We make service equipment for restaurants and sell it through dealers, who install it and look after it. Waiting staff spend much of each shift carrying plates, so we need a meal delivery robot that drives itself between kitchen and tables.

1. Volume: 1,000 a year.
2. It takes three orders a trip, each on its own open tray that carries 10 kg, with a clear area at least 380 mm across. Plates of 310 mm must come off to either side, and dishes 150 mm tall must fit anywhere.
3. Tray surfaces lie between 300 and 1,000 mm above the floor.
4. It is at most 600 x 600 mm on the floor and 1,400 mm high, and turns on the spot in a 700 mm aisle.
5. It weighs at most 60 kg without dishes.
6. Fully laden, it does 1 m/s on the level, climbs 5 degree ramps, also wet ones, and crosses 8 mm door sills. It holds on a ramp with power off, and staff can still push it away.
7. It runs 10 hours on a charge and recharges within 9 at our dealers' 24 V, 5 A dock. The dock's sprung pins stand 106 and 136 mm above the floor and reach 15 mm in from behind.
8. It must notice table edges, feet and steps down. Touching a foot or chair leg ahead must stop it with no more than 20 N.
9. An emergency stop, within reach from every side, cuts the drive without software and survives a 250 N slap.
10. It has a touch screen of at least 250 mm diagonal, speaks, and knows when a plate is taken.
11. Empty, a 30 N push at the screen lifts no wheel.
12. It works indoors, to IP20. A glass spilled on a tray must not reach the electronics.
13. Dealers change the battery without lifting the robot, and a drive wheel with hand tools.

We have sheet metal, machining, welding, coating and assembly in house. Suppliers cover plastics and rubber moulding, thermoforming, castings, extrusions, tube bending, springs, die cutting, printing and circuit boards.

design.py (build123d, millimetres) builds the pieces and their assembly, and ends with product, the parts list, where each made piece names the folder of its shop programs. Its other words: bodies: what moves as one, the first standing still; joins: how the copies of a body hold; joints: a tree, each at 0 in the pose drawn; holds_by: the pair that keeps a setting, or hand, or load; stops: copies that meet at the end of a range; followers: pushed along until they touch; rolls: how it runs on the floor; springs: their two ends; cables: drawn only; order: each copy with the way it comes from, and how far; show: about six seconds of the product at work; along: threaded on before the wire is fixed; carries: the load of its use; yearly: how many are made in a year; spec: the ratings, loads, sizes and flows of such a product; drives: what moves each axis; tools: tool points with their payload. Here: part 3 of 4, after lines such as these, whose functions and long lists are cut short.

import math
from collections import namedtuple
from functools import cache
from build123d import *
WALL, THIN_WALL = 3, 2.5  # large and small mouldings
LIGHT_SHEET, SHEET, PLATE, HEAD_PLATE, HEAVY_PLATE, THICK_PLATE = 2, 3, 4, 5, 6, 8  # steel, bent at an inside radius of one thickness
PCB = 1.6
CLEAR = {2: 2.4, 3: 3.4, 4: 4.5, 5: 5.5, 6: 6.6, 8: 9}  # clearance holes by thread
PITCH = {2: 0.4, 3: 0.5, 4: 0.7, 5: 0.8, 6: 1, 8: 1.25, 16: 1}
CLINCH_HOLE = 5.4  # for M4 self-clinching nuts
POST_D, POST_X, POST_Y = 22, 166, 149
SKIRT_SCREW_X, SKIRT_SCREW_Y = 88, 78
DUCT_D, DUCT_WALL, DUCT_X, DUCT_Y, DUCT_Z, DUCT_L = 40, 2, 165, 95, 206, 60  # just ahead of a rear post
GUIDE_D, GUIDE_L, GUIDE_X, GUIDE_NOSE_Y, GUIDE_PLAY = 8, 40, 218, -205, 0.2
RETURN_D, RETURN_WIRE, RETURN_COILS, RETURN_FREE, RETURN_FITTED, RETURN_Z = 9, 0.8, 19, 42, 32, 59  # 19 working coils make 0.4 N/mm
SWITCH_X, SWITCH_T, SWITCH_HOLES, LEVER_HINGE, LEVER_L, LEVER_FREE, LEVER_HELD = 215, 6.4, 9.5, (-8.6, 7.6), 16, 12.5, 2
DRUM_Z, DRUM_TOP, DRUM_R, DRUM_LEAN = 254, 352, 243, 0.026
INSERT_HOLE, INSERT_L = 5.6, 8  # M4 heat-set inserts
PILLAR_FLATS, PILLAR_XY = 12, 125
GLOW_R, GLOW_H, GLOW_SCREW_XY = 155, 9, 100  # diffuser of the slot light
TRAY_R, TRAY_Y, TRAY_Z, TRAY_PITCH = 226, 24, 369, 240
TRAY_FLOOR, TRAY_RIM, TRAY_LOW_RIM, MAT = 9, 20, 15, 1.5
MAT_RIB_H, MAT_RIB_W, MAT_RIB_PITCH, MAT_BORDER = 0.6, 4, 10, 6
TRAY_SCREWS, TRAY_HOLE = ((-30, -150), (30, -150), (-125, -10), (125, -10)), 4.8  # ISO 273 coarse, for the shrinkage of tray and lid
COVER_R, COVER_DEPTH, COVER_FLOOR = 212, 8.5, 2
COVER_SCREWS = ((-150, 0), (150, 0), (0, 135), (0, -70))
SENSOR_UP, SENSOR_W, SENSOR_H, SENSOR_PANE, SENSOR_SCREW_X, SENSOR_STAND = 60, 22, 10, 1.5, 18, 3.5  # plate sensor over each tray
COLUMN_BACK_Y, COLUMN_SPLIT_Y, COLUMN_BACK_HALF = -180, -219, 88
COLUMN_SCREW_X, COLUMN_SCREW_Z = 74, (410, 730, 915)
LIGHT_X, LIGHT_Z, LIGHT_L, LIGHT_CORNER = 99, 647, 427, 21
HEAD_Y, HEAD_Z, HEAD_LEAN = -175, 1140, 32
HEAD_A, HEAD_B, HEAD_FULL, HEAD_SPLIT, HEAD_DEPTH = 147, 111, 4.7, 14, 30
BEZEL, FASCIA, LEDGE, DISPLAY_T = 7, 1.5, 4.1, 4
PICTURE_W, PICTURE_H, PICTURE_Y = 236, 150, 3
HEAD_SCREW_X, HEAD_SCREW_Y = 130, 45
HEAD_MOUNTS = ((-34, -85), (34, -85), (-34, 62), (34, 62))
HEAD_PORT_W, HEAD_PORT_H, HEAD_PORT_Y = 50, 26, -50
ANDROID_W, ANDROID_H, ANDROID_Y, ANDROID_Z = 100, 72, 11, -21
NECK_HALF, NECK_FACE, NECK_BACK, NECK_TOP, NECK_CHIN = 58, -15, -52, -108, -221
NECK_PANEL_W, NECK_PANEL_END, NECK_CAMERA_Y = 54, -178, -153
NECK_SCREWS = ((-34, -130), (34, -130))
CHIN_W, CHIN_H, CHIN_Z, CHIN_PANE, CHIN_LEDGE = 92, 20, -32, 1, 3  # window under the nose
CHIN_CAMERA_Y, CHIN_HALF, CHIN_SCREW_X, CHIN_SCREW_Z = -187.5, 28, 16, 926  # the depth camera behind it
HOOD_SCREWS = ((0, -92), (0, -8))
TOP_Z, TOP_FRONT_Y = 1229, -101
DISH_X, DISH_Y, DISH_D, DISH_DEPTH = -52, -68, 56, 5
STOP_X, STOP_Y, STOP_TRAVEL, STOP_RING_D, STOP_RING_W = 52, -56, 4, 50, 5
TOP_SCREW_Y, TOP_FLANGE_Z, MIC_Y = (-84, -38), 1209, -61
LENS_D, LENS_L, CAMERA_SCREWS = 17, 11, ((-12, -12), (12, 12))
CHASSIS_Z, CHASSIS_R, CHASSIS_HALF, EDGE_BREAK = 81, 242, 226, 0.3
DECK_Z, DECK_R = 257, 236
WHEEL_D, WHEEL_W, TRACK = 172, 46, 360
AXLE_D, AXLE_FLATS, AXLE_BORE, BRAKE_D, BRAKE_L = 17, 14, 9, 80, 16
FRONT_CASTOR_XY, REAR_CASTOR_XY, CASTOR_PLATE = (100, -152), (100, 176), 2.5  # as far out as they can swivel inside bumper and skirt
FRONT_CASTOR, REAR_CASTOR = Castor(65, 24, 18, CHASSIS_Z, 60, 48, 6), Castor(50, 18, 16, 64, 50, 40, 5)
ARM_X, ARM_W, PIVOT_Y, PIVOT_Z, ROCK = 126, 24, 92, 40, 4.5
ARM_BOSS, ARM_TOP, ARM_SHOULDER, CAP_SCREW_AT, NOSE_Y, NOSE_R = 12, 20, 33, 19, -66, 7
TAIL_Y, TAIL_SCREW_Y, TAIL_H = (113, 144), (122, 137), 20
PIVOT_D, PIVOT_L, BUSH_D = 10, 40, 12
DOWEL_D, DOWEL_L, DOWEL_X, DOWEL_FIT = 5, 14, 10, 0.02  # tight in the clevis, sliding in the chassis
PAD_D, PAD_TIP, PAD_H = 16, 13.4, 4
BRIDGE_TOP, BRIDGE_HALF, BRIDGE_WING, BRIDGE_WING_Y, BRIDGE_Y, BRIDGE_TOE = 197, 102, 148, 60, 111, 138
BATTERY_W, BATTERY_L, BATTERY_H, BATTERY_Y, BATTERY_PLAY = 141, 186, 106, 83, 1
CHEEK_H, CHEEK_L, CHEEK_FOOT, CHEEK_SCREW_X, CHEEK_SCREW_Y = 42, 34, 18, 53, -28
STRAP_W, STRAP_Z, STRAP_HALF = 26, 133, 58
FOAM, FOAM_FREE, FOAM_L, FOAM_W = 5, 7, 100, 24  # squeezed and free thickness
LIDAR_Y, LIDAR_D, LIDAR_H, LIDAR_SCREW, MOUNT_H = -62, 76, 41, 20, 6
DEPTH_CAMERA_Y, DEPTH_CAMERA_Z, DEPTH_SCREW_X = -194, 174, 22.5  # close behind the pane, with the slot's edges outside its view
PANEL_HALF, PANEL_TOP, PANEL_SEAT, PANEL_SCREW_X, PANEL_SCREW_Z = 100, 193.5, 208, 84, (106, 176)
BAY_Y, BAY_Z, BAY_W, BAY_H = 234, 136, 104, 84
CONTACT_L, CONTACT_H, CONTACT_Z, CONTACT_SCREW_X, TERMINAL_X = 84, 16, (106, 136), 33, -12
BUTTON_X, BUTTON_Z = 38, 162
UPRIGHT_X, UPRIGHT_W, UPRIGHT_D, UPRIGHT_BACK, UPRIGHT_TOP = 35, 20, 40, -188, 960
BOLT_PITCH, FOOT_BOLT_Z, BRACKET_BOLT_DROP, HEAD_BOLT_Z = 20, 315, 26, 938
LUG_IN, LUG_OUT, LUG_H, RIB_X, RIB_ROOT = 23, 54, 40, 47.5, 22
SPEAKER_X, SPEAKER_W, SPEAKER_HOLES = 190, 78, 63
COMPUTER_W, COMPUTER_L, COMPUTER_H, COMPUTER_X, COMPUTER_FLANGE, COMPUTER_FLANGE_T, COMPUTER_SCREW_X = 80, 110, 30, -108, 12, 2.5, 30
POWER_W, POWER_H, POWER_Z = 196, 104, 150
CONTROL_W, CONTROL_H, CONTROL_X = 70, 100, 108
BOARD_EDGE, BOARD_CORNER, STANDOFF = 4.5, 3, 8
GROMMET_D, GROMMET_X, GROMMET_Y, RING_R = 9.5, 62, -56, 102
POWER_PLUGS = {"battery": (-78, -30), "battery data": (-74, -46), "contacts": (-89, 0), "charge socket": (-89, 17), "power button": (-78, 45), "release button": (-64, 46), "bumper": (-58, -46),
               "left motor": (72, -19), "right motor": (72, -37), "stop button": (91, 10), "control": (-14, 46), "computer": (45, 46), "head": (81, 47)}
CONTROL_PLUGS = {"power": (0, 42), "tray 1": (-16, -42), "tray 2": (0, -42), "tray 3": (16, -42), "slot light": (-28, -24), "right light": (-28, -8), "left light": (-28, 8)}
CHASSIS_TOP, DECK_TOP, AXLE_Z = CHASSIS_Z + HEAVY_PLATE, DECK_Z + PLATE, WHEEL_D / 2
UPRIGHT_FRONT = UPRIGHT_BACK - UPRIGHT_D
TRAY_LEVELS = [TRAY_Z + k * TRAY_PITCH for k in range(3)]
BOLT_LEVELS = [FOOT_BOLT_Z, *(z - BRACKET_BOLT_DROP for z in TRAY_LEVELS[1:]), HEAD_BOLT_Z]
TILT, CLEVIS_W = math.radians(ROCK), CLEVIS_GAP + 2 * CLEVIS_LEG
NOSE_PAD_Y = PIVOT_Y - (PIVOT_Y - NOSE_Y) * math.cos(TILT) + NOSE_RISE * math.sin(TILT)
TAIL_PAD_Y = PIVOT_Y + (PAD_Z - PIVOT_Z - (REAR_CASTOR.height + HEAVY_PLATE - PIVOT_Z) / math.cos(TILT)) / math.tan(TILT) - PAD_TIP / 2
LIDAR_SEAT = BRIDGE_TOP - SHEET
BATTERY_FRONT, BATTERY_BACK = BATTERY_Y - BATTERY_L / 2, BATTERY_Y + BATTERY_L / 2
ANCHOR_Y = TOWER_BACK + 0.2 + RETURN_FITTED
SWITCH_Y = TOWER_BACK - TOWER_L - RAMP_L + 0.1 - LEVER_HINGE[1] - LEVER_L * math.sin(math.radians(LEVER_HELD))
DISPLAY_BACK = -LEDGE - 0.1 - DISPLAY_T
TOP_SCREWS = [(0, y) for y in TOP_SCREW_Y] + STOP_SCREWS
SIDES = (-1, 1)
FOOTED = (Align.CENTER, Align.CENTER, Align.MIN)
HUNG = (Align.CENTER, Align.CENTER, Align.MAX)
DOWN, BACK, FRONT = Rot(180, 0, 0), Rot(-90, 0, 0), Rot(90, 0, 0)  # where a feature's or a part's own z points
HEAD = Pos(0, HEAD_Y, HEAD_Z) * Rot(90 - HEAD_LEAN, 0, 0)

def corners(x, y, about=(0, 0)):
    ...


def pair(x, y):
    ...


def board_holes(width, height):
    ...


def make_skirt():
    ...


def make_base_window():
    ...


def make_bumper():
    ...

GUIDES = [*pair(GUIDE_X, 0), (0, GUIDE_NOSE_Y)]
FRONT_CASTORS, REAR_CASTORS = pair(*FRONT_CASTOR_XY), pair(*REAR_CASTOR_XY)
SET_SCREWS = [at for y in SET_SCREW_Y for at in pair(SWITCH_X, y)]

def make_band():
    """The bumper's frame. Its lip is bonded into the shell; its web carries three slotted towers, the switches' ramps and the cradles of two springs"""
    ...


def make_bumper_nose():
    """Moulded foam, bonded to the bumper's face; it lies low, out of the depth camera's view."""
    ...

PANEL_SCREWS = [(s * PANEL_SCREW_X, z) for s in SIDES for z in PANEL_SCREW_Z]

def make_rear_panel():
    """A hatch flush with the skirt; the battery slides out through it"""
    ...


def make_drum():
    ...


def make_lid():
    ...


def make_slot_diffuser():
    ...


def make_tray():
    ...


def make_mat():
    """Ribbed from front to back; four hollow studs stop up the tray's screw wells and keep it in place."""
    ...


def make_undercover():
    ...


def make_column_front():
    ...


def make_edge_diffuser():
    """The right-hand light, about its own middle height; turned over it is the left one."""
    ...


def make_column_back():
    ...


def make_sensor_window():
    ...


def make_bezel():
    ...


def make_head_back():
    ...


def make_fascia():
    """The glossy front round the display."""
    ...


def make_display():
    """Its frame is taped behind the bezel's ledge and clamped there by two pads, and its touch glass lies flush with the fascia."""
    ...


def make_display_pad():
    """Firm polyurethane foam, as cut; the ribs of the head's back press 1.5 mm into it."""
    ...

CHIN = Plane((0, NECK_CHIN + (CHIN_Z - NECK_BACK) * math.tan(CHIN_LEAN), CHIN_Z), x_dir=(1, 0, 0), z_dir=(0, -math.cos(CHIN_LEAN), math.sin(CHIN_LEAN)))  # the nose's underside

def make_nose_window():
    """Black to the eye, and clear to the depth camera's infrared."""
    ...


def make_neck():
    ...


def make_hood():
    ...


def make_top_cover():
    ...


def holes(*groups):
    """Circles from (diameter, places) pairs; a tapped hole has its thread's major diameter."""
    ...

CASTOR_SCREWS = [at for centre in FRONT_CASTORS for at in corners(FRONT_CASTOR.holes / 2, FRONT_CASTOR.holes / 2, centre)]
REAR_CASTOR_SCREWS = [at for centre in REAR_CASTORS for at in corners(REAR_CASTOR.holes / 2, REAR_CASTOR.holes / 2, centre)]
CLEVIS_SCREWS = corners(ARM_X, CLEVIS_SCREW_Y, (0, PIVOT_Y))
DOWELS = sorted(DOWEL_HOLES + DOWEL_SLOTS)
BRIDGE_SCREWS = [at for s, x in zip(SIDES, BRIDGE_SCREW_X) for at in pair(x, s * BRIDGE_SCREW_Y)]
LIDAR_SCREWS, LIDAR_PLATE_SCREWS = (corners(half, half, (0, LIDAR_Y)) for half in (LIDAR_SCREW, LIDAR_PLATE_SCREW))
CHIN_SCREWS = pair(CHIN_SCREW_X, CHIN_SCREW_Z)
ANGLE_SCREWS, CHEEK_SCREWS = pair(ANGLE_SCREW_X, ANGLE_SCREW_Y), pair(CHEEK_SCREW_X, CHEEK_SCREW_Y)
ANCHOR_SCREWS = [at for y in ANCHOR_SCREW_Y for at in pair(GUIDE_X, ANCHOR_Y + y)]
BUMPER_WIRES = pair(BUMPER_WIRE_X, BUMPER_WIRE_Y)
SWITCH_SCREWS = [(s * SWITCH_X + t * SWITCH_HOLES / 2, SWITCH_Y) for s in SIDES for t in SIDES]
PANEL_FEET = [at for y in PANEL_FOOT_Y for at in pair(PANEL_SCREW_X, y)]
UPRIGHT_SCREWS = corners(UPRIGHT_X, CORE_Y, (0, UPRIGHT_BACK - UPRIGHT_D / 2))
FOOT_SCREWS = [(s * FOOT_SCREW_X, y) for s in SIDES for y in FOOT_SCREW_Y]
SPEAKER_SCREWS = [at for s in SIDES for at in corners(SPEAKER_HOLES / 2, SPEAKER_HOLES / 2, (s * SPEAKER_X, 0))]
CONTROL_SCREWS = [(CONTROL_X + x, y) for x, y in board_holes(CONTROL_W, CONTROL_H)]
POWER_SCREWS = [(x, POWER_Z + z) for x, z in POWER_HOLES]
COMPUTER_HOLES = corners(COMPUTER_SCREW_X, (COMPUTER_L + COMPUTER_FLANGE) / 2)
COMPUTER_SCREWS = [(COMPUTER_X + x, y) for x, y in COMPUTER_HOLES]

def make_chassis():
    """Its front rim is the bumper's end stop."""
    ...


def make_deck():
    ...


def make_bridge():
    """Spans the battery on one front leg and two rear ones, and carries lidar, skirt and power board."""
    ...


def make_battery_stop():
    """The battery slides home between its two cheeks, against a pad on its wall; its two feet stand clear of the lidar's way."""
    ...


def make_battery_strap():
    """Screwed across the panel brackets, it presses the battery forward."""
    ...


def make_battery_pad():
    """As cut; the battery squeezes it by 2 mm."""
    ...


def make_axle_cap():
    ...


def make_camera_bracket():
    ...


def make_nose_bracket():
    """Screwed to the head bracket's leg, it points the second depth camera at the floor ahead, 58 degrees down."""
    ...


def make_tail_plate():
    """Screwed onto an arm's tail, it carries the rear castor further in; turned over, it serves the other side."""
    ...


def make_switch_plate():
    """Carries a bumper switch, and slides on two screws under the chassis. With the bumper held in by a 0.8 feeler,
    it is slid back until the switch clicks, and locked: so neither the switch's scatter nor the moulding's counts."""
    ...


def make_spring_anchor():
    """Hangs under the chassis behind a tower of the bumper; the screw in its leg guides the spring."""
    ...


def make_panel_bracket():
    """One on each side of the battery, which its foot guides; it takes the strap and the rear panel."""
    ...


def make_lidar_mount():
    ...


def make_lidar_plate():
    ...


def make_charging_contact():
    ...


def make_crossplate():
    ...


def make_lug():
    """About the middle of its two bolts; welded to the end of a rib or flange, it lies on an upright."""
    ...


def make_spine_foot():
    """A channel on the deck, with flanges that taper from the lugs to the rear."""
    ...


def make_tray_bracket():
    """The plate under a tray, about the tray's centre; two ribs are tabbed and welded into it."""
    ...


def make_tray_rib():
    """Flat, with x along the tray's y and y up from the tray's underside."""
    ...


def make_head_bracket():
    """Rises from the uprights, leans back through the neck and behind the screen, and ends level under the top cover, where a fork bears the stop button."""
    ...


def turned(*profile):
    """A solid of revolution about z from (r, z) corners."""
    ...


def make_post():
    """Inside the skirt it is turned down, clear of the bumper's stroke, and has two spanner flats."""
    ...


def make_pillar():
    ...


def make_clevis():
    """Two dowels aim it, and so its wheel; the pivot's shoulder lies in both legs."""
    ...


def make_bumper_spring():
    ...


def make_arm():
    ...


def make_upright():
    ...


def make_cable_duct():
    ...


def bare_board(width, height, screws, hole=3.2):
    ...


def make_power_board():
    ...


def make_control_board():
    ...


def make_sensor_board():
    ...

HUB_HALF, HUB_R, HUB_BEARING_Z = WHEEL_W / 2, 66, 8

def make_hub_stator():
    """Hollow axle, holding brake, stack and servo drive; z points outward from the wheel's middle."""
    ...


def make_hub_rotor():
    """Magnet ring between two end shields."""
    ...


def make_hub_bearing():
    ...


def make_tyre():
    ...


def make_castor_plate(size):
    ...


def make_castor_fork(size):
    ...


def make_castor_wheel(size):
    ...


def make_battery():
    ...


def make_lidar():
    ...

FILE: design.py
@cache
def make_computer():
    with BuildPart() as computer:
        with BuildSketch():
            RectangleRounded(COMPUTER_W, COMPUTER_L, 4)
        extrude(amount=COMPUTER_H)
        with Locations((0, 0, COMPUTER_H)), GridLocations(0, 9, 1, 11):  # cooling fins
            Box(COMPUTER_W, 5, 6, align=HUNG, mode=Mode.SUBTRACT)
        with BuildSketch():
            RectangleRounded(COMPUTER_W, COMPUTER_L + 2 * COMPUTER_FLANGE, 4)
            add(holes((CLEAR[4], COMPUTER_HOLES)), mode=Mode.SUBTRACT)
        extrude(amount=COMPUTER_FLANGE_T)
    return computer.part


@cache
def make_depth_camera():
    with BuildPart() as camera:
        with BuildSketch():
            SlotOverall(90, 25)
        extrude(amount=25)
        extrude(Pos(0, 0, 25) * holes((8, [(-32, 0), (-12, 0), (18, 0), (32, 0)])), -0.6, mode=Mode.SUBTRACT)
        extrude(holes((3, [(s * DEPTH_SCREW_X, 0) for s in SIDES])), 5, mode=Mode.SUBTRACT)
    return camera.part


@cache
def make_camera():
    with BuildPart() as camera:
        with BuildSketch():
            RectangleRounded(30, 30, 2)
            add(holes((2.4, CAMERA_SCREWS)), mode=Mode.SUBTRACT)
        extrude(amount=-PCB)
        add(turned((0, 0), (LENS_D / 2, 0), (LENS_D / 2, LENS_L), (6, LENS_L), (4, LENS_L - 1.5), (0, LENS_L - 0.8)))
    return camera.part


@cache
def make_android_board():
    with BuildPart() as board:
        add(bare_board(ANDROID_W, ANDROID_H, board_holes(ANDROID_W, ANDROID_H)))
        with Locations((0, 4, PCB)):  # processor under its heat spreader
            Box(44, 36, 7, align=FOOTED)
        with Locations((0, 5 - ANDROID_H / 2, PCB)):  # row of sockets
            Box(70, 10, 7, align=FOOTED)
    return board.part


@cache
def make_speaker():
    with BuildPart() as speaker:
        with BuildSketch():
            RectangleRounded(SPEAKER_W, SPEAKER_W, 8)
            add(holes((4, corners(SPEAKER_HOLES / 2, SPEAKER_HOLES / 2))), mode=Mode.SUBTRACT)
        extrude(amount=2)
        add(turned((0, 2), (36, 2), (22, 22), (25, 22), (25, 36), (0, 36)))
        add(turned((0, 0), (33, 0), (9, 14), (0, 10)), mode=Mode.SUBTRACT)
    return speaker.part


@cache
def make_bumper_switch():
    """Subminiature lever switch, 20 x 10 x 6.4, about the middle of its two holes; the lever lies at +y."""
    with BuildPart() as switch:
        with BuildSketch():
            with Locations((0, -2.9)):
                Rectangle(19.8, 10.2, align=(Align.CENTER, Align.MIN))
            add(holes((2.35, pair(SWITCH_HOLES / 2, 0))), mode=Mode.SUBTRACT)
        extrude(amount=SWITCH_T / 2, both=True)
        with Locations(LEVER_HINGE):
            Cylinder(0.65, 3.8, mode=Mode.SUBTRACT)
        with Locations((0, -2.9)), GridLocations(8, 0, 3, 1):  # solder tags
            Box(0.5, 6.4, 3.2, align=(Align.CENTER, Align.MAX, Align.CENTER))
    return switch.part

@cache
def make_switch_lever():
    """Held in by the bumper at rest, and set 0.8 past its switching point; a bump lets it go, so no blow reaches it."""
    with BuildPart() as lever:
        with Locations(Pos(*LEVER_HINGE) * Rot(0, 0, LEVER_HELD)):
            Cylinder(0.6, 3.6)
            Box(LEVER_L, 0.3, 3.6, align=(Align.MIN, Align.CENTER, Align.CENTER))
    return lever.part


@cache
def make_panel_button():
    return turned((0, -26), (7, -26), (7, -12), (8, -12), (8, 0), (9.5, 0), (9.5, 1.2), (8.5, 2), (6.2, 2), (6.2, 1.4), (6, 1.4), (6, 2.2), (0, 2.2))


@cache
def make_charge_socket():
    return turned((0, -16), (6, -16), (6, -10), (8, -10), (8, 0), (9.5, 0), (9.5, 2), (8, 2), (8, 6), (6.5, 6), (6.5, -3), (0, -3))


@cache
def make_stop_body():
    return turned((0, -30), (7.5, -30), (7.5, -11), (8, -11), (8, 0), (19, 0), (19, 2), (17, 4), (13, 4), (12.5, 9), (6.1, 9), (6.1, -STOP_TRAVEL), (0, -STOP_TRAVEL))


@cache
def make_stop_head():
    with BuildPart() as head:
        add(turned((0, 0), (6, 0), (6, 14.5), (13, 14.5), (13, 9.5), (14, 9.5), (15, 14), (15, 17), (0, 18.5)))
        fillet(head.edges().filter_by(GeomType.CIRCLE).sort_by(Axis.Z)[-1], 2)
    return head.part


@cache
def grommet(panel):
    r = GROMMET_D / 2
    return turned((3, -panel - 1.5), (7, -panel - 1.5), (7, -panel), (r, -panel), (r, 0), (7, 0), (7, 1.5), (3, 1.5))


@cache
def make_plate():
    return turned((0, 0), (90, 0), (112, 9), (155, 22), (155, 25), (110, 13), (88, 4), (0, 4))


@cache
def make_bowl():
    with BuildPart() as bowl:
        with BuildSketch(Plane.XZ):
            with BuildLine():
                Polyline((62, 3), (0, 3), (0, 0), (63, 0))
                RadiusArc((63, 0), (135, 68), -130)
                Line((135, 68), (132, 68))
                RadiusArc((132, 68), (62, 3), 127)
            make_face()
        revolve()
    return bowl.part


@cache
def slab(length, width, height):
    with BuildPart() as part:
        Box(length, width, height, align=FOOTED)
    return part.part


@cache
def ring(outer, inner, height):
    return turned((inner / 2, 0), (outer / 2, 0), (outer / 2, height), (inner / 2, height))


# ---------------------------------------------------------------- Standard parts

def keyed(part, top, flats, depth):
    with BuildPart() as screw:
        add(part)
        with BuildSketch(Plane.XY.offset(top)):
            RegularPolygon(flats / 2, 6, major_radius=False)
        extrude(amount=-depth, mode=Mode.SUBTRACT)
    return screw.part


def shank(d, length):
    return [(0, -length), (0.4 * d, -length), (d / 2, 0.1 * d - length), (d / 2, 0)]


@cache
def button_screw(d, length):
    """ISO 7380."""
    r, h, key = {3: (2.85, 1.65, 2), 4: (3.8, 2.2, 2.5), 5: (4.75, 2.75, 3), 6: (5.25, 3.3, 4), 8: (7, 4.4, 5)}[d]
    return keyed(turned(*shank(d, length), (r, 0), (r, 0.15 * h), (0.85 * r, 0.55 * h), (0.5 * r, h), (0, h)), h, key, 0.6 * h)


@cache
def flanged_screw(d, length):
    """ISO 7380-2."""
    flange, rim, r, h, key = {5: (5.9, 1, 4.4, 2.75, 3), 8: (8.9, 1.5, 6.6, 4.4, 5)}[d]
    return keyed(turned(*shank(d, length), (flange, 0), (flange, rim), (r, rim), (0.55 * r, h), (0, h)), h, key, 0.6 * h)


@cache
def cap_screw(d, length):
    """ISO 4762."""
    r, key = {2: (1.9, 1.5), 5: (4.25, 4), 6: (5, 5)}[d]
    return keyed(turned(*shank(d, length), (r, 0), (r, 0.9 * d), (r - 0.1 * d, d), (0, d)), d, key, 0.55 * d)


@cache
def tapping_screw(d, length):
    return keyed(turned((0, -length), (0.1 * d, -length), (d / 2, 0.8 * d - length), (d / 2, 0), (0.95 * d, 0), (0.95 * d, 0.48 * d), (0.62 * d, 0.83 * d), (0, 0.83 * d)), 0.83 * d, 0.65 * d, 0.5 * d)


@cache
def shoulder_screw(d, length):
    """ISO 7379; the shoulder stands on z = 0."""
    size, reach, neck, neck_l, head, high, key = {8: (6, 11, 2.3, 2.6, 6.5, 5.5, 4), 10: (8, 13, 3.1, 2.8, 8, 7, 5)}[d]
    r, top = d / 2 - 0.02, length + high
    return keyed(turned(*shank(size, reach)[:3], (size / 2, -neck_l), (neck, -neck_l), (neck, 0), (r, 0), (r, length), (head, length), (head, top), (0, top)), top, key, 0.6 * high)


@cache
def make_dowel():
    """ISO 2338, m6."""
    with BuildPart() as dowel:
        Cylinder(DOWEL_D / 2, DOWEL_L, align=FOOTED)
        chamfer(dowel.edges().filter_by(GeomType.CIRCLE), 0.5)
    return dowel.part


@cache
def make_bush():
    return turned((PIVOT_D / 2, -9), (BUSH_D / 2 - 0.4, -9), (BUSH_D / 2, -8.2), (BUSH_D / 2, 0), (9, 0), (9, 1), (PIVOT_D / 2, 1))


@cache
def nut(d, flats, height):
    with BuildPart() as part:
        with BuildSketch():
            RegularPolygon(flats / 2, 6, major_radius=False)
            Circle(d / 2, mode=Mode.SUBTRACT)
        extrude(amount=height)
    return part.part


@cache
def lock_nut(d):
    """ISO 7040."""
    flats, body, height, cut, collar, tip = {6: (10, 5.2, 7, 0.6, 4.7, 4), 8: (13, 6.8, 9.2, 0.8, 6.1, 5.2)}[d]
    with BuildPart() as part:
        add(nut(d, flats, body))
        add(turned((d / 2, 0), (flats / 2, 0), (0.585 * flats, cut), (0.585 * flats, body - cut), (flats / 2, body), (d / 2, body)), mode=Mode.INTERSECT)
        add(turned((d / 2, body), (collar, body), (tip, height), (d / 2, height)))
    return part.part


@cache
def make_clinch_nut():
    return turned((2, -0.9), (CLINCH_HOLE / 2, -0.9), (CLINCH_HOLE / 2, 0), (3.95, 0), (3.95, 2), (2, 2))


@cache
def make_insert():
    """Heat-set insert M4 x 8; its 6.3 knurl, melted into the boss, is drawn at the hole's size"""
    return turned((2, -INSERT_L), (INSERT_HOLE / 2, -INSERT_L), (INSERT_HOLE / 2, 0), (2, 0))


@cache
def make_ring_terminal():
    """M3, bare; the wire leaves along +x."""
    with BuildPart() as terminal:
        with BuildSketch():
            Circle(3.3)
            Rectangle(5.3, 3.4, align=(Align.MIN, Align.CENTER))
            Circle(1.6, mode=Mode.SUBTRACT)
        extrude(amount=0.8)
        with BuildSketch(Plane.YZ.offset(4.7)):
            with Locations((0, 2)):
                Circle(2)
                Circle(1.2, mode=Mode.SUBTRACT)
        extrude(amount=4.8)
    return terminal.part


@cache
def make_standoff():
    with BuildPart() as standoff:
        add(nut(3, 5.5, STANDOFF))
        Cylinder(2, 2, align=FOOTED)
        Cylinder(1.5, 6, align=HUNG)
    return standoff.part


@cache
def make_stop_pad():
    return turned((0, -PAD_H), (PAD_TIP / 2, -PAD_H), (PAD_D / 2, 0), (0, 0))


# ---------------------------------------------------------------- Where things stand. The first of a pair is the robot's right, at -x.

def at(places, z, turn=Location()):
    return [Pos(x, y, z) * turn for x, y in places]


def upright_at(places, y, turn):
    return [Pos(x, y, z) * turn for x, z in places]


def outward(s, x, y, z):
    return Pos(s * x, y, z) * Rot(0, s * 90, 0)


def facing_back(y, z):
    """The frame of an upright board whose parts face the rear."""
    return Plane((0, y, z), x_dir=(-1, 0, 0), z_dir=(0, 1, 0)).location


def lugs(z):
    return [Pos(s * UPRIGHT_X, UPRIGHT_BACK, z) * BACK * Rot(0, 0, 90 - 90 * s) for s in SIDES]


PANEL_INSIDE = BAY_Y - THIN_WALL
PIVOTS = [outward(s, ARM_X + CLEVIS_W / 2 - PIVOT_L, PIVOT_Y, PIVOT_Z) for s in SIDES]  # the shoulder ends 0.4 clear of the clevis, so the nut can't pinch the arm
WHEELS = [outward(s, TRACK / 2, 0, AXLE_Z) for s in SIDES]
TAILS = [Pos(s * ARM_X, 0, REAR_CASTOR.height + HEAVY_PLATE / 2) * Rot(0, 90 - 90 * s, 0) for s in SIDES]
SWITCH_SEAT = CHASSIS_Z - HEAVY_PLATE
SWITCHES = [Pos(s * SWITCH_X, SWITCH_Y, SWITCH_SEAT - SWITCH_T / 2) * Rot(0, 90 - 90 * s, 0) for s in SIDES]
TRAYS = [Pos(0, TRAY_Y, z) for z in TRAY_LEVELS]
LIGHTS = [Pos(0, 0, LIGHT_Z) * Rot(0, turn, 0) for turn in (180, 0)]
POWER_BOARD = Pos(0, -BRIDGE_Y - STANDOFF, POWER_Z) * FRONT
CONTROL_BOARD = Pos(CONTROL_X, 0, DECK_TOP + STANDOFF)
SENSOR_Y = COLUMN_BACK_Y - WALL - SENSOR_STAND - PCB
SENSOR_BOARDS = [facing_back(SENSOR_Y, z + SENSOR_UP) for z in TRAY_LEVELS]
CAMERAS = [HEAD * Pos(0, NECK_CAMERA_Y, NECK_FACE + 1 - LENS_L), Pos(DISH_X, DISH_Y, TOP_Z - DISH_DEPTH - LENS_L)]
DEPTH_CAMERAS = [Pos(0, DEPTH_CAMERA_Y, DEPTH_CAMERA_Z) * FRONT, HEAD * Pos(0, CHIN_CAMERA_Y, CHIN_Z) * FRONT]
STOP = Pos(STOP_X, STOP_Y, TOP_Z)
BUTTONS = [(s * BUTTON_X, BUTTON_Z) for s in (-1, 1, 0)]
DISHES = (-44, 26, TRAY_FLOOR + MAT + MAT_RIB_H)
BOWL = (-80, 0, TRAY_FLOOR + MAT + MAT_RIB_H)
BATTERY_PADS = [Pos(0, BATTERY_FRONT - FOAM, CHASSIS_TOP + CHEEK_H - FOAM_W / 2 - 2) * BACK, Pos(0, BATTERY_BACK + FOAM, STRAP_Z) * FRONT]
TERMINALS = upright_at([(TERMINAL_X, z) for z in CONTACT_Z], BAY_Y, FRONT)
ANTENNA_X, ANTENNA_Y = 88, 40

if __name__ == "__main__":
    assembly = Compound(children=[
        Pos(0, 0, CHASSIS_Z) * make_chassis(),  # Chassis-1
        *[p * make_castor_plate(FRONT_CASTOR) for p in at(FRONT_CASTORS, CHASSIS_Z)],  # Castor plate
        *[p * make_castor_fork(FRONT_CASTOR) for p in at(FRONT_CASTORS, CHASSIS_Z)],  # Castor fork
        *[p * make_castor_wheel(FRONT_CASTOR) for p in at(FRONT_CASTORS, CHASSIS_Z)],  # Castor wheel
        *[p * button_screw(6, 8) for p in at(CASTOR_SCREWS, CHASSIS_Z - CASTOR_PLATE, DOWN)],  # Castor screw
        *[p * make_clevis() for p in at(pair(ARM_X, PIVOT_Y), CHASSIS_Z)],  # Clevis
        *[p * make_dowel() for p in at(DOWELS, CHASSIS_TOP - 1 - DOWEL_L)],  # Clevis dowel
        *[p * cap_screw(6, 16) for p in at(CLEVIS_SCREWS, CHASSIS_TOP)],  # Clevis screw
        *[p * make_arm() for p in at(pair(ARM_X, 0), AXLE_Z)],  # Arm
        *[Pos(s * ARM_X) * outward(t, ARM_W / 2, PIVOT_Y, PIVOT_Z) * make_bush() for s in SIDES for t in SIDES],  # Pivot bush
        *[p * shoulder_screw(PIVOT_D, PIVOT_L) for p in PIVOTS],  # Pivot screw
        *[p * DOWN * ring(16, 8.4, 1.6) for p in PIVOTS],  # Nut washer
        *[p * DOWN * Pos(0, 0, 1.6) * lock_nut(8) for p in PIVOTS],  # Pivot nut
        *[p * make_hub_stator() for p in WHEELS],  # Hub stator
        *[p * make_hub_rotor() for p in WHEELS],  # Hub rotor
        *[p * Pos(0, 0, z) * make_hub_bearing() for p in WHEELS for z in (-HUB_BEARING_Z - 12, HUB_BEARING_Z)],  # Hub bearing
        *[p * make_tyre() for p in WHEELS],  # Tyre
        *[p * make_axle_cap() for p in at(pair(ARM_X, 0), AXLE_Z - AXLE_FLATS / 2)],  # Axle cap
        *[p * cap_screw(6, 20) for p in at(corners(ARM_X, CAP_SCREW_AT), AXLE_Z - AXLE_FLATS / 2 - THICK_PLATE, DOWN)],  # Cap screw
        *[p * make_tail_plate() for p in TAILS],  # Tail plate
        *[Pos(s * ARM_X, y, REAR_CASTOR.height + HEAVY_PLATE) * button_screw(6, 16) for s in SIDES for y in TAIL_SCREW_Y],  # Tail screw
        *[p * make_castor_plate(REAR_CASTOR) for p in at(REAR_CASTORS, REAR_CASTOR.height)],  # Rear castor plate
        *[p * make_castor_fork(REAR_CASTOR) for p in at(REAR_CASTORS, REAR_CASTOR.height)],  # Rear castor fork
        *[p * make_castor_wheel(REAR_CASTOR) for p in at(REAR_CASTORS, REAR_CASTOR.height)],  # Rear castor wheel
        *[p * button_screw(5, 8) for p in at(REAR_CASTOR_SCREWS, REAR_CASTOR.height - CASTOR_PLATE, DOWN)],  # Rear castor screw
        *[p * make_stop_pad() for p in at(pair(ARM_X, NOSE_PAD_Y) + pair(REAR_CASTOR_XY[0], TAIL_PAD_Y), CHASSIS_Z)],  # Stop pad
        Location() * make_bridge(),  # Bridge-1
        *[p * make_clinch_nut() for p in at(corners(SKIRT_SCREW_X, SKIRT_SCREW_Y), BRIDGE_TOP - SHEET, DOWN) + at(LIDAR_PLATE_SCREWS, BRIDGE_TOP)],  # Bridge nut
        *[p * button_screw(6, 8) for p in at(BRIDGE_SCREWS, CHASSIS_TOP + SHEET)],  # Bridge screw
        Pos(0, LIDAR_Y, LIDAR_SEAT - SHEET) * make_lidar_plate(),  # Lidar plate-1
        *[p * button_screw(4, 8) for p in at(LIDAR_PLATE_SCREWS, LIDAR_SEAT - SHEET, DOWN)],  # Lidar plate screw
        Pos(0, LIDAR_Y, LIDAR_SEAT) * make_lidar_mount(),  # Lidar mount-1
        Pos(0, LIDAR_Y, LIDAR_SEAT + MOUNT_H) * make_lidar(),  # Lidar-1
        *[p * button_screw(3, 14) for p in at(LIDAR_SCREWS, LIDAR_SEAT - SHEET, DOWN)],  # Lidar screw
        Pos(COMPUTER_X, 0, DECK_TOP) * make_computer(),  # Navigation computer-1
        *[p * button_screw(4, 6) for p in at(COMPUTER_SCREWS, DECK_TOP + COMPUTER_FLANGE_T)],  # Computer screw
        *[p * make_standoff() for p in upright_at(POWER_SCREWS, -BRIDGE_Y, FRONT) + at(CONTROL_SCREWS, DECK_TOP)],  # Standoff
        POWER_BOARD * make_power_board(),  # Power board-1
        CONTROL_BOARD * make_control_board(),  # Control board-1
        *[p * button_screw(3, 6) for p in upright_at(POWER_SCREWS, -BRIDGE_Y - STANDOFF - PCB, FRONT) + at(CONTROL_SCREWS, DECK_TOP + STANDOFF + PCB)],  # Board screw
        Location() * make_camera_bracket(),  # Camera bracket-1
        *[p * make_depth_camera() for p in DEPTH_CAMERAS],  # Depth camera
        *[camera * p * button_screw(3, 6) for camera in DEPTH_CAMERAS for p in at(pair(DEPTH_SCREW_X, 0), -LIGHT_SHEET, DOWN)],  # Depth camera screw
        *[p * button_screw(4, 8) for p in at(ANGLE_SCREWS, CHASSIS_TOP + LIGHT_SHEET) + at(ANCHOR_SCREWS, CHASSIS_Z - SHEET, DOWN)],  # Bracket screw
        *[p * make_spring_anchor() for p in at(pair(GUIDE_X, ANCHOR_Y), CHASSIS_Z)],  # Spring anchor
        *[p * button_screw(6, 20) for p in upright_at(pair(GUIDE_X, RETURN_Z), ANCHOR_Y + SHEET, BACK)],  # Spring guide screw
        *[p * make_bumper_spring() for p in upright_at(pair(GUIDE_X, RETURN_Z), ANCHOR_Y, FRONT)],  # Bumper spring
        *[p * make_switch_plate() for p in at(pair(SWITCH_X, 0), SWITCH_SEAT)],  # Switch plate
        *[p * button_screw(5, 12) for p in at(SET_SCREWS, SWITCH_SEAT, DOWN)],  # Switch plate screw
        *[p * make_bumper_switch() for p in SWITCHES],  # Bumper switch
        *[p * make_switch_lever() for p in SWITCHES],  # Switch lever
        *[p * cap_screw(2, 12) for p in at(SWITCH_SCREWS, SWITCH_SEAT - SWITCH_T, DOWN)],  # Switch screw
        *[p * make_panel_bracket() for p in at(pair(PANEL_SCREW_X, 0), 0)],  # Panel bracket
        *[p * button_screw(4, 10) for p in at(PANEL_FEET, CHASSIS_Z, DOWN)],  # Panel bracket screw
        Location() * make_rear_panel(),  # Rear panel-1
        *[p * button_screw(4, 8) for p in upright_at(PANEL_SCREWS, PANEL_SEAT + THIN_WALL, BACK)],  # Panel screw
        *[Pos(0, BAY_Y, z) * BACK * make_charging_contact() for z in CONTACT_Z],  # Charging contact
        *[Pos(s * CONTACT_SCREW_X, PANEL_INSIDE, z) * FRONT * button_screw(3, 6) for z in CONTACT_Z for s in SIDES],  # Contact screw
        *[p * make_ring_terminal() for p in TERMINALS],  # Ring terminal
        *[p * Pos(0, 0, 0.8) * button_screw(3, 4) for p in TERMINALS],  # Terminal screw
        upright_at(BUTTONS, BAY_Y, BACK)[1] * make_panel_button(),  # Power button-1
        upright_at(BUTTONS, BAY_Y, BACK)[0] * make_panel_button(),  # Release button-1
        upright_at(BUTTONS, BAY_Y, BACK)[2] * make_charge_socket(),  # Charge socket-1
        *[p * nut(16, 19, 3) for p in upright_at(BUTTONS, PANEL_INSIDE, FRONT) + [STOP * Pos(0, 0, -THIN_WALL) * DOWN]],  # Panel nut
        Location() * make_battery_stop(),  # Battery stop-1
        *[p * button_screw(6, 8) for p in at(CHEEK_SCREWS, CHASSIS_TOP + LIGHT_SHEET)],  # Battery stop screw
        Pos(0, BATTERY_Y, CHASSIS_TOP) * make_battery(),  # Battery-1
        Location() * make_battery_strap(),  # Battery strap-1
        *[p * make_battery_pad() for p in BATTERY_PADS],  # Battery pad
        *[p * button_screw(4, 6) for p in upright_at(pair(PANEL_SCREW_X, STRAP_Z), PANEL_SEAT + LIGHT_SHEET, BACK)],  # Strap screw
        *[p * make_post() for p in at(corners(POST_X, POST_Y), CHASSIS_TOP)],  # Post
        *[p * flanged_screw(8, 16) for p in at(corners(POST_X, POST_Y), CHASSIS_Z, DOWN) + at(corners(POST_X, POST_Y), DECK_TOP)],  # Post screw
        Location() * make_skirt(),  # Skirt-1
        *[p * button_screw(4, 8) for p in at(corners(SKIRT_SCREW_X, SKIRT_SCREW_Y), BRIDGE_TOP + THIN_WALL)],  # Skirt screw
        Location() * make_base_window(),  # Base window-1
        Location() * make_bumper(),  # Bumper-1
        Location() * make_band(),  # Bumper band-1
        Location() * make_bumper_nose(),  # Bumper nose-1
        *[p * shoulder_screw(GUIDE_D, GUIDE_L) for p in at(GUIDES, CHASSIS_Z, DOWN)],  # Guide screw
        Pos(DUCT_X, DUCT_Y, DUCT_Z) * make_cable_duct(),  # Cable duct-1
        Pos(0, 0, DECK_Z) * make_deck(),  # Deck-1
        *[p * grommet(HEAVY_PLATE) for p in at(BUMPER_WIRES, CHASSIS_TOP)],  # Chassis grommet
        Pos(GROMMET_X, GROMMET_Y, DECK_TOP) * grommet(PLATE),  # Deck grommet-1
        Pos(0, LIDAR_Y, LIDAR_SEAT) * grommet(SHEET),  # Bridge grommet-1
        Pos(0, 0, DECK_Z) * DOWN * ring(2 * RING_R, 2 * RING_R - 20, 2),  # Slot light-1
        Pos(0, 0, DECK_Z) * make_slot_diffuser(),  # Slot diffuser-1
        *[p * tapping_screw(2.9, 10) for p in at(corners(GLOW_SCREW_XY, GLOW_SCREW_XY), DECK_TOP)],  # Diffuser screw
        *[Pos(s * SPEAKER_X, 0, DECK_TOP) * make_speaker() for s in SIDES],  # Speaker
        *[p * button_screw(3, 6) for p in at(SPEAKER_SCREWS, DECK_TOP + 2)],  # Speaker screw
        *[p * make_pillar() for p in at(corners(PILLAR_XY, PILLAR_XY), DECK_TOP)],  # Pillar
        *[p * flanged_screw(5, 12) for p in at(corners(PILLAR_XY, PILLAR_XY), DECK_Z, DOWN)],  # Pillar screw
        *[Pos(s * UPRIGHT_X, UPRIGHT_BACK - UPRIGHT_D / 2, DECK_TOP) * make_upright() for s in SIDES],  # Upright
        *[p * cap_screw(5, 20) for p in at(UPRIGHT_SCREWS, DECK_Z, DOWN)],  # Upright screw
        Pos(0, 0, DECK_TOP) * make_spine_foot(),  # Spine foot-1
        *[p * make_lug() for z in BOLT_LEVELS[:3] for p in lugs(z)],  # Lug
        *[p * button_screw(6, 16) for p in at(FOOT_SCREWS, DECK_Z, DOWN)],  # Foot screw
        *[p * lock_nut(6) for p in at(FOOT_SCREWS, DECK_TOP + SHEET)],  # Foot nut
        *[Pos(0, UPRIGHT_FRONT, z) * FRONT * make_crossplate() for z in BOLT_LEVELS[:3]],  # Crossplate
        *[p * cap_screw(6, 55) for z in BOLT_LEVELS[:3] for p in upright_at(corners(UPRIGHT_X, BOLT_PITCH / 2, (0, z)), UPRIGHT_BACK + THICK_PLATE, BACK)],  # Spine bolt
        Location() * make_drum(),  # Drum-1
        Location() * make_lid(),  # Lid-1
        *[p * button_screw(5, 16) for p in at(corners(PILLAR_XY, PILLAR_XY), DRUM_TOP + THIN_WALL)],  # Lid screw
        *[TRAYS[0] * p * make_insert() for p in at(TRAY_SCREWS, 0)],  # Lid insert
        Location() * make_column_back(),  # Column back-1
        *[Pos(0, UPRIGHT_FRONT + THIN_WALL, z) * BACK * button_screw(4, 8) for z in BOLT_LEVELS[1:]],  # Back screw
        *[Pos(0, COLUMN_BACK_Y - WALL, z + SENSOR_UP) * FRONT * make_sensor_window() for z in TRAY_LEVELS],  # Sensor window
        *[p * make_sensor_board() for p in SENSOR_BOARDS],  # Sensor board
        *[p * Pos(s * SENSOR_SCREW_X) * DOWN * tapping_screw(2.2, 6.5) for p in SENSOR_BOARDS for s in SIDES],  # Sensor screw
        Location() * make_column_front(),  # Column front-1
        *[Pos(s * COLUMN_SCREW_X, COLUMN_SPLIT_Y + THIN_WALL, z) * BACK * tapping_screw(3.5, 16) for s in SIDES for z in COLUMN_SCREW_Z],  # Column screw
        *[p * make_edge_diffuser() for p in LIGHTS],  # Edge diffuser
        *[p * outward(1, LIGHT_X - 4, -224.8, 0) * slab(370, 10, 1.6) for p in LIGHTS],  # Edge light
        *[p * make_tray_bracket() for p in TRAYS[1:]],  # Tray bracket
        *[p * Plane.YZ.offset(s * RIB_X).location * make_tray_rib() for p in TRAYS[1:] for s in SIDES],  # Tray rib
        *[p * make_tray() for p in TRAYS],  # Tray
        *[TRAYS[0] * p * button_screw(4, 10) for p in at(TRAY_SCREWS, THIN_WALL)],  # Low tray screw
        *[tray * p * button_screw(4, 8) for tray in TRAYS[1:] for p in at(TRAY_SCREWS, THIN_WALL)],  # Tray screw
        *[p * make_undercover() for p in TRAYS[1:]],  # Undercover
        *[tray * p * button_screw(4, 6) for tray in TRAYS[1:] for p in at(COVER_SCREWS, -PLATE - COVER_FLOOR, DOWN)],  # Undercover screw
        *[p * Pos(0, 0, TRAY_FLOOR) * make_mat() for p in TRAYS],  # Mat
        *[p * Pos(*DISHES) * make_plate() for p in TRAYS[:2]],  # Plate
        TRAYS[2] * Pos(*BOWL) * make_bowl(),  # Bowl-1
        Location() * make_head_bracket(),  # Head bracket-1
        *[p * flanged_screw(5, 45) for p in upright_at(corners(UPRIGHT_X, BOLT_PITCH / 2, (0, HEAD_BOLT_Z)), UPRIGHT_BACK, BACK)],  # Head bolt
        HEAD * make_head_back(),  # Head back-1
        *[HEAD * p * tapping_screw(4.2, 16) for p in at(HEAD_MOUNTS, -HEAD_DEPTH - HEAD_PLATE, DOWN)],  # Head mount screw
        HEAD * Pos(0, ANDROID_Y, ANDROID_Z) * make_android_board(),  # Screen computer-1
        *[HEAD * Pos(0, ANDROID_Y) * p * tapping_screw(2.9, 8) for p in at(board_holes(ANDROID_W, ANDROID_H), ANDROID_Z + PCB)],  # Screen computer screw
        *[HEAD * Pos(s * ANTENNA_X, ANTENNA_Y, THIN_WALL - HEAD_DEPTH) * slab(45, 12, 1) for s in SIDES],  # Antenna
        HEAD * make_bezel(),  # Bezel-1
        *[HEAD * p * tapping_screw(2.9, 10) for p in at(corners(HEAD_SCREW_X, HEAD_SCREW_Y), -HEAD_SPLIT - THIN_WALL, DOWN)],  # Bezel screw
        HEAD * Pos(0, 0, -FASCIA) * make_fascia(),  # Fascia-1
        HEAD * make_display(),  # Display-1
        *[HEAD * p * make_display_pad() for p in at(pair(PICTURE_W / 2, PICTURE_Y), DISPLAY_BACK, DOWN * Rot(0, 0, 90))],  # Display pad
        Location() * make_nose_bracket(),  # Nose bracket-1
        *[p * button_screw(4, 6) for p in upright_at(CHIN_SCREWS, UPRIGHT_FRONT - HEAD_PLATE - LIGHT_SHEET, FRONT)],  # Nose bracket screw
        HEAD * make_neck(),  # Neck-1
        HEAD * CHIN.offset(-CHIN_PANE - 0.1).location * make_nose_window(),  # Nose window-1
        *[HEAD * p * tapping_screw(3.5, 16) for p in at(NECK_SCREWS, -HEAD_DEPTH - HEAD_PLATE, DOWN)],  # Neck screw
        *[p * make_camera() for p in CAMERAS],  # Camera
        *[camera * p * tapping_screw(2.2, 6.5) for camera in CAMERAS for p in at(CAMERA_SCREWS, -PCB, DOWN)],  # Camera screw
        Location() * make_top_cover(),  # Top cover-1
        *[p * tapping_screw(3.5, 16) for p in at(TOP_SCREWS, TOP_FLANGE_Z - HEAD_PLATE, DOWN)],  # Top screw

        Pos(0, MIC_Y, TOP_Z - THIN_WALL) * DOWN * ring(34, 8, 3),  # Microphone ring-1
        STOP * make_stop_body(),  # Stop button-1
        STOP * make_stop_head(),  # Stop button head-1
        HEAD * make_hood(),  # Hood-1
        *[HEAD * p * button_screw(4, 8) for p in at(HOOD_SCREWS, -HEAD_DEPTH - HEAD_PLATE - THIN_WALL, DOWN)],  # Hood screw
    ])


# ---------------------------------------------------------------- The product

def made(name, material, finish):
    return {name: {"folder": name.lower().replace(" ", "_"), "material": material, "finish": finish}}


def unit(name, sold_as, material, finish, grams, **more):
    return {name: {"bought": sold_as, "material": material, "finish": finish, "grams": grams, **more}}


def standard(sold_as, *names):
    return {name: {"bought": sold_as} for name in names}


def thread(male, d, z0, z1, places=((0, 0),)):
    return [{"male": male, "d": d, "pitch": PITCH[d], "from": [x, y, z0], "to": [x, y, z1]} for x, y in places]


def copies(name, first, last=None):
    """copies("Post", 4) is Post-1 to Post-4; copies("Post", 3, 4) is Post-3 and Post-4."""
    return [f"{name}-{k}" for k in (range(first, last + 1) if last else range(1, first + 1))]


def put(what, way, travel):
    return {"put": [what] if isinstance(what, str) else what, "from": list(way), "travel": travel}


def group(name, first, *steps):
    return {"group": name, "steps": [{"put": [first] if isinstance(first, str) else first}, *steps]}


def point(frame, x, y, z):
    return tuple((frame * Pos(x, y, z)).position)


def cable(d, *way, finish="black rubber", on=None):
    """A cable through the corners of its way, each rounded to 3.5 diameters; "on" is the body that carries its first end and bend."""
    way, through = [Vector(p) for p in way], []
    heading = [(b - a).normalized() for a, b in zip(way, way[1:])]
    through.append((way[0], heading[0]))
    for corner, before, after in zip(way[1:], heading, heading[1:]):
        cut = 3.5 * d * math.tan(math.radians(before.get_angle(after)) / 2)
        through += [(corner - before * cut, before), (corner + after * cut, after)]
    through.append((way[-1], heading[-1]))
    return {"d": d, "finish": finish, "through": [[on if on and k < 3 else "frame", [round(v, 1) for v in p], [round(v, 3) for v in t]] for k, (p, t) in enumerate(through)]}


def to_power_board(name, s, d, out, up=0):
    """The last corners of a cable that comes round one edge of the power board and straight at its socket, from so far out."""
    x, y = POWER_PLUGS[name]
    corner, socket = (point(POWER_BOARD, x, y + up, z) for z in (out, PCB))
    lane = s * max(POWER_W / 2 + out - 12, s * x + 7 * d + 1)
    return [(lane, -85, corner[2]), (lane, *corner[1:]), corner, socket]


def control_plug(name, out):
    return [point(CONTROL_BOARD, *CONTROL_PLUGS[name], z) for z in (PCB, out)]


def from_the_back(d, name, x, out, *start, up=0, **finish):
    """From battery or rear panel, forward between the battery and the right arm."""
    _, y, z = start[-1]
    return cable(d, *start, (-x, y, z), (-x, -20, z), *to_power_board(name, -1, d, out, up), **finish)


def through_duct(k, x, low, high):
    """Back between the battery and the left arm, and up the duct in the k-th of its six places."""
    dx, dy = DUCT_X + 11 * math.cos(k * math.pi / 3), DUCT_Y + 11 * math.sin(k * math.pi / 3)
    return [(x, -20, low), (x, dy, low), (dx, dy, low), (dx, dy, high)]


def into_computer(x, high):
    return [(x + 45, DUCT_Y + 5, high), (x, DUCT_Y, DECK_TOP + 13), (x, COMPUTER_L / 2, DECK_TOP + 13)]


def in_head(*way):
    return [point(HEAD, *p) for p in way]


def up_the_spine(x, y, low):
    """Forward over the deck at height low, up between the uprights and into the neck."""
    return [(x, y, low), (x, y, UPRIGHT_TOP + 8), *in_head((x, NECK_TOP - 14, -42))]


def into_head(x):
    return in_head((x, HEAD_PORT_Y - 17, -42), (x, HEAD_PORT_Y + 12, -19), (x, ANDROID_Y - ANDROID_H / 2, -16))


def from_the_top(x):
    return in_head((x, 20, -43), (x, HEAD_PORT_Y + 2, -43), (x, HEAD_PORT_Y + 2, -17), (x, ANDROID_Y - ANDROID_H / 2, -17))


UP, UNDER, AHEAD, BEHIND = (0, 0, 1), (0, 0, -1), (0, -1, 0), (0, 1, 0)
FACE = (0, -math.cos(math.radians(HEAD_LEAN)), math.sin(math.radians(HEAD_LEAN)))
NAPE, SIGHT = tuple(-v for v in FACE), (0, -FACE[2], FACE[1])
HANDS = (("right", -1, 1), ("left", 1, 2))
WHITE, BLACK, FRAME_COAT = "white plastic", "#1c1c1e plastic", "dark grey paint"
STEEL, STRONG_STEEL = "mild steel S235", "structural steel S355"
HUB_MOTOR = "servo hub motor 172 mm, 24 V 200 W, 7 N m, with encoder, CAN drive with its own logic supply, and spring-applied brake 5 N m, 24 V 6 W, IP65"
CASTOR, SMALL_CASTOR = "swivelling plate castor, rubber wheel 65 mm, height 81, 50 kg", "swivelling plate castor, rubber wheel 50 mm, height 64, 40 kg"
CASTORS = [*[(k, f"Castor {{}}-{k}", "frame", FRONT_CASTOR, *FRONT_CASTORS[k - 1]) for hand, s, k in HANDS],  # number, copies, the body that carries it, size, place
           *[(k + 2, f"Rear castor {{}}-{k}", f"{hand} arm", REAR_CASTOR, *REAR_CASTORS[k - 1]) for hand, s, k in HANDS]]
MICROSWITCH = "subminiature lever microswitch 20 x 10, 3 A 30 V"
STOP_BUTTON = "miniature emergency stop switch, M16 bush, red 30 mm mushroom, 2 NC, 3 A 30 V"


def drive_group(hand, s, k):
    return [group(f"{hand} clevis", f"Clevis-{k}", put(copies("Clevis dowel", 2 * k - 1, 2 * k), UP, 15)),
            group(f"{hand} arm", f"Arm-{k}",
                  put(f"Pivot bush-{2 * k - 1}", (-1, 0, 0), 15), put(f"Pivot bush-{2 * k}", (1, 0, 0), 15),
                  put(f"Tail plate-{k}", UP, 10), put(copies("Tail screw", 2 * k - 1, 2 * k), UP, 20),
                  put([f"Rear castor {part}-{k}" for part in ("plate", "fork", "wheel")], UNDER, 20), put(copies("Rear castor screw", 4 * k - 3, 4 * k), UNDER, 70)),
            put(f"@{hand} clevis", UNDER, 15), put(copies("Clevis screw", 2 * k - 1, 2 * k), UP, 20),
            put(f"@{hand} arm", UNDER, 90), put(f"Pivot screw-{k}", (s, 0, 0), 60), put(f"Nut washer-{k}", (-s, 0, 0), 15), put(f"Pivot nut-{k}", (-s, 0, 0), 15),
            put([f"Hub stator-{k}", f"Hub rotor-{k}", f"Tyre-{k}", *copies("Hub bearing", 2 * k - 1, 2 * k)], UNDER, 145),
            put(f"Axle cap-{k}", UNDER, 20), put(copies("Cap screw", 2 * k - 1, 2 * k), UNDER, 30)]


def tray_weldment(k):
    return group(f"tray bracket {k}", f"Tray bracket-{k}", put(copies("Tray rib", 2 * k - 1, 2 * k), UNDER, 15), put(copies("Lug", 2 * k + 1, 2 * k + 2), AHEAD, 15))


def over_tray(screws):
    return {"put": screws, "path": [[0, 0, 40], [0, 2 * TRAY_R, 0]]}


def upper_tray(k):
    return [put(f"Tray-{k + 1}", UP, 40), over_tray(copies("Tray screw", 4 * k - 3, 4 * k)),
            put(f"Undercover-{k}", UNDER, 60), put(copies("Undercover screw", 4 * k - 3, 4 * k), UNDER, 50)]


product = {
    "name": "LJ-09 meal delivery robot",
    "yearly": 1000,
    "pieces": {
        **made("Skirt", "ABS", WHITE), **made("Drum", "ABS", WHITE), **made("Lid", "ABS", WHITE),
        **made("Column front", "ABS", WHITE), **made("Column back", "ABS", WHITE),
        **made("Bumper", "ABS", WHITE), **made("Bumper band", "ABS", "#3a3a3c plastic"), **made("Bumper nose", "foam", "black foam"), **made("Base window", "PC", "#0c0c0e plastic"), **made("Rear panel", "PC-ABS V0", BLACK),
        **made("Slot diffuser", "PC", "#8fb8ff plastic"), **made("Edge diffuser", "PC", "#b458e6 plastic"), **made("Sensor window", "acrylic", "clear"),
        **made("Tray", "PC-ABS", BLACK), **made("Undercover", "ABS", BLACK), **made("Mat", "silicone", "#161618 rubber"),
        **made("Bezel", "PC-ABS", "#2a2a2c plastic"), **made("Head back", "PC-ABS", "#2a2a2c plastic"), **made("Neck", "ABS", "#2e2e30 plastic"),
        **made("Fascia", "acrylic", "#0a0a0c plastic"), **made("Hood", "ABS", "#2a2a2c plastic"), **made("Top cover", "ABS", "#2a2a2c plastic"), **made("Display pad", "foam", "black foam"),
        **made("Chassis", STEEL, FRAME_COAT), **made("Deck", STEEL, "white paint"), **made("Bridge", STEEL, "zinc steel"),
        **made("Battery stop", STEEL, "zinc steel"), **made("Battery strap", STEEL, "zinc steel"), **made("Battery pad", "foam", "black foam"),
        **made("Clevis", "aluminium 6063-T6", "aluminium"), **made("Axle cap", STRONG_STEEL, "zinc steel"), **made("Camera bracket", STEEL, "zinc steel"),
        **made("Spring anchor", STEEL, "zinc steel"), **made("Crossplate", STEEL, "zinc steel"), **made("Spine foot", STEEL, "zinc steel"),
        **made("Tray bracket", STRONG_STEEL, "zinc steel"), **made("Tray rib", STRONG_STEEL, "zinc steel"), **made("Lug", STRONG_STEEL, "zinc steel"),
        **made("Head bracket", STRONG_STEEL, "zinc steel"), **made("Panel bracket", STRONG_STEEL, "zinc steel"),
        **made("Lidar mount", "aluminium 5052-H32", "aluminium"), **made("Charging contact", "brass C260", "nickel"),
        **made("Post", "free-cutting steel 11SMnPb30", "#e2e2e2 paint"), **made("Pillar", "aluminium 6061-T6", "aluminium"),
        **made("Arm", "aluminium 6061-T6", "aluminium"), **made("Tail plate", STRONG_STEEL, "zinc steel"), **made("Switch plate", STEEL, "zinc steel"),
        **made("Lidar plate", STEEL, "zinc steel"), **made("Nose bracket", STEEL, "zinc steel"), **made("Nose window", "acrylic", "#0c0c0e plastic"),
        **made("Bumper spring", "spring steel", "blackened steel"), **made("Upright", "aluminium 6063-T6", "aluminium"), **made("Cable duct", "ABS", WHITE),
        **made("Power board", "FR4", "green plastic"), **made("Control board", "FR4", "green plastic"), **made("Sensor board", "FR4", "green plastic"),
        **unit("Hub stator", HUB_MOTOR, "steel", "steel", 1900), **unit("Hub rotor", HUB_MOTOR, "aluminium", "black paint", 900),
        **unit("Hub bearing", HUB_MOTOR, "bearing steel", "steel", 65), **unit("Tyre", HUB_MOTOR, "rubber", "dark grey rubber", 420),
        **unit("Castor plate", CASTOR, "mild steel", "zinc steel", 85), **unit("Castor fork", CASTOR, "mild steel", "zinc steel", 105), **unit("Castor wheel", CASTOR, "rubber", "grey rubber", 85),
        **unit("Rear castor plate", SMALL_CASTOR, "mild steel", "zinc steel", 70), **unit("Rear castor fork", SMALL_CASTOR, "mild steel", "zinc steel", 80),
        **unit("Rear castor wheel", SMALL_CASTOR, "rubber", "grey rubber", 40),
        **unit("Battery", "lithium-ion battery pack 24 V 35 Ah, 40 A, with protection board, thermistor, and fuel gauge on CAN", "lithium cells", "blue plastic", 5000),
        **unit("Lidar", "360 degree scanning lidar 76 mm, 25 m, 5 V 2 W", "PC", BLACK, 190, threads=thread(False, 3, 0, 6, corners(LIDAR_SCREW, LIDAR_SCREW))),
        **unit("Navigation computer", "fanless embedded computer with inertial unit and CAN, 12 V 12 W", "aluminium", "black paint", 380),
        **unit("Depth camera", "stereo depth camera 90 x 25 x 25, USB 5 V 2 W", "aluminium", "aluminium", 75, threads=thread(False, 3, 0, 5, [(s * DEPTH_SCREW_X, 0) for s in SIDES])),
        **unit("Camera", "USB camera module 30 x 30, 5 V 0.5 W", "PC", "#101014 plastic", 9),
        **unit("Screen computer", "Android single-board computer with Wi-Fi, 4G and audio amplifier, 12 V 6 W", "FR4", "green plastic", 85),
        **unit("Display", "11 inch TFT display module with bonded capacitive touch glass, 12 V 4 W", "glass", "#7f98b2 plastic", 420),
        **unit("Antenna", "adhesive antenna 45 x 12, Wi-Fi and 4G", "FR4", BLACK, 2), **unit("Microphone ring", "six-microphone ring module 34 mm, USB 5 V 0.3 W", "FR4", "green plastic", 5),
        **unit("Speaker", "3 inch loudspeaker with square flange, 4 ohm 10 W", "zinc steel", "zinc steel", 178),
        **unit("Edge light", "addressable RGB LED strip 370 x 10, 5 V 2 W, 3.3 V data", "FR4", "#e060e0 plastic", 8), **unit("Slot light", "addressable RGB LED ring 204 mm, 5 V 3 W, 3.3 V data", "FR4", "#4090ff plastic", 22),
        **unit("Bumper switch", MICROSWITCH, "pa6", BLACK, 1.8), **unit("Switch lever", MICROSWITCH, "stainless steel", "steel", 0.2),
        **unit("Power button", "momentary push switch 16 mm, 1 NO, 3 A 36 V", "stainless steel", "steel", 14, threads=thread(True, 16, 0, -12)),
        **unit("Release button", "momentary push switch 16 mm, 2 NO, 3 A 36 V", "stainless steel", "steel", 14, threads=thread(True, 16, 0, -12)),
        **unit("Charge socket", "circular panel socket GX16, 3 poles, 7 A", "zinc", "nickel", 10, threads=thread(True, 16, 0, -10)),
        **unit("Panel nut", "panel nut M16 x 1", "brass", "nickel", 3, threads=thread(False, 16, 0, 3)),
        **unit("Stop button", STOP_BUTTON, "pa6", BLACK, 14, threads=thread(True, 16, 0, -11)), **unit("Stop button head", STOP_BUTTON, "pa6", "red plastic", 5),
        **unit("Pivot screw", "shoulder screw 10 x 40, M8, ISO 7379, 12.9", "alloy steel 12.9", "blackened steel", 39, threads=thread(True, 8, -2.8, -13)),
        **unit("Guide screw", "shoulder screw 8 x 40, M6, ISO 7379, 12.9", "alloy steel 12.9", "blackened steel", 23, threads=thread(True, 6, -2.6, -11)),
        **unit("Post screw", "flanged button head screw M8 x 16, ISO 7380-2, 10.9", "alloy steel 10.9", "zinc steel", 11, threads=thread(True, 8, 0, -16)),
        **unit("Pillar screw", "flanged button head screw M5 x 12, ISO 7380-2, 10.9", "alloy steel 10.9", "zinc steel", 3, threads=thread(True, 5, 0, -12)),
        **unit("Lid insert", "knurled heat-set insert M4 x 8, for a 5.6 hole", "brass", "brass", 1, threads=thread(False, 4, 0, -INSERT_L)),
        **unit("Head bolt", "flanged button head screw M5 x 45, ISO 7380-2, 10.9", "alloy steel 10.9", "zinc steel", 8, threads=thread(True, 5, -23, -45)),
        **unit("Ring terminal", "uninsulated crimp ring terminal M3, 1.5 to 2.5 mm2", "copper, tinned", "tin", 0.6),
        **unit("Pivot bush", "flanged plain bush 10 x 12 x 10, flange 18, plastic", "filled pa6 with solid lubricant", "dark grey plastic", 0.7),
        **unit("Standoff", "brass board spacer M3, 8 high, with a 6 mm stud", "brass", "brass", 1.7, threads=thread(True, 3, 0, -6) + thread(False, 3, STANDOFF, 2)),
        **unit("Chassis grommet", "rubber grommet, bore 6, hole 9.5, panel 6", "rubber", "black rubber", 0.7), **unit("Deck grommet", "rubber grommet, bore 6, hole 9.5, panel 4", "rubber", "black rubber", 0.6),
        **unit("Bridge grommet", "rubber grommet, bore 6, hole 9.5, panel 3", "rubber", "black rubber", 0.5),
        **unit("Plate", "serving plate 310 mm", "porcelain", WHITE, 900, prop=True), **unit("Bowl", "salad bowl 270 mm", "glass", "#cfe3bd plastic", 600, prop=True),
        # Machine screws in tapped metal carry a nylon locking patch; tapping screws lock themselves in the plastic.
        # Spine bolts are tightened to 8 N m and head bolts to 5 N m: about 7 kN each, half of what the uprights' side walls bear.
        **standard("FOOT 16x4", "Stop pad"), **standard("CLINCH M4", "Bridge nut"), **standard("ISO2338 5x14", "Clevis dowel"),
        **standard("ISO7040 M6", "Foot nut"), **standard("ISO7040 M8", "Pivot nut"), **standard("ISO7089 M8", "Nut washer"),
        **standard("ISO7380 M3x4", "Terminal screw"), **standard("ISO7380 M3x6", "Board screw", "Depth camera screw", "Speaker screw", "Contact screw"), **standard("ISO7380 M3x14", "Lidar screw"),
        **standard("ISO7380 M4x6", "Computer screw", "Strap screw", "Undercover screw", "Nose bracket screw"), **standard("ISO7380 M4x10", "Low tray screw", "Panel bracket screw"),
        **standard("ISO7380 M4x8", "Panel screw", "Skirt screw", "Back screw", "Bracket screw", "Hood screw", "Tray screw", "Lidar plate screw"),
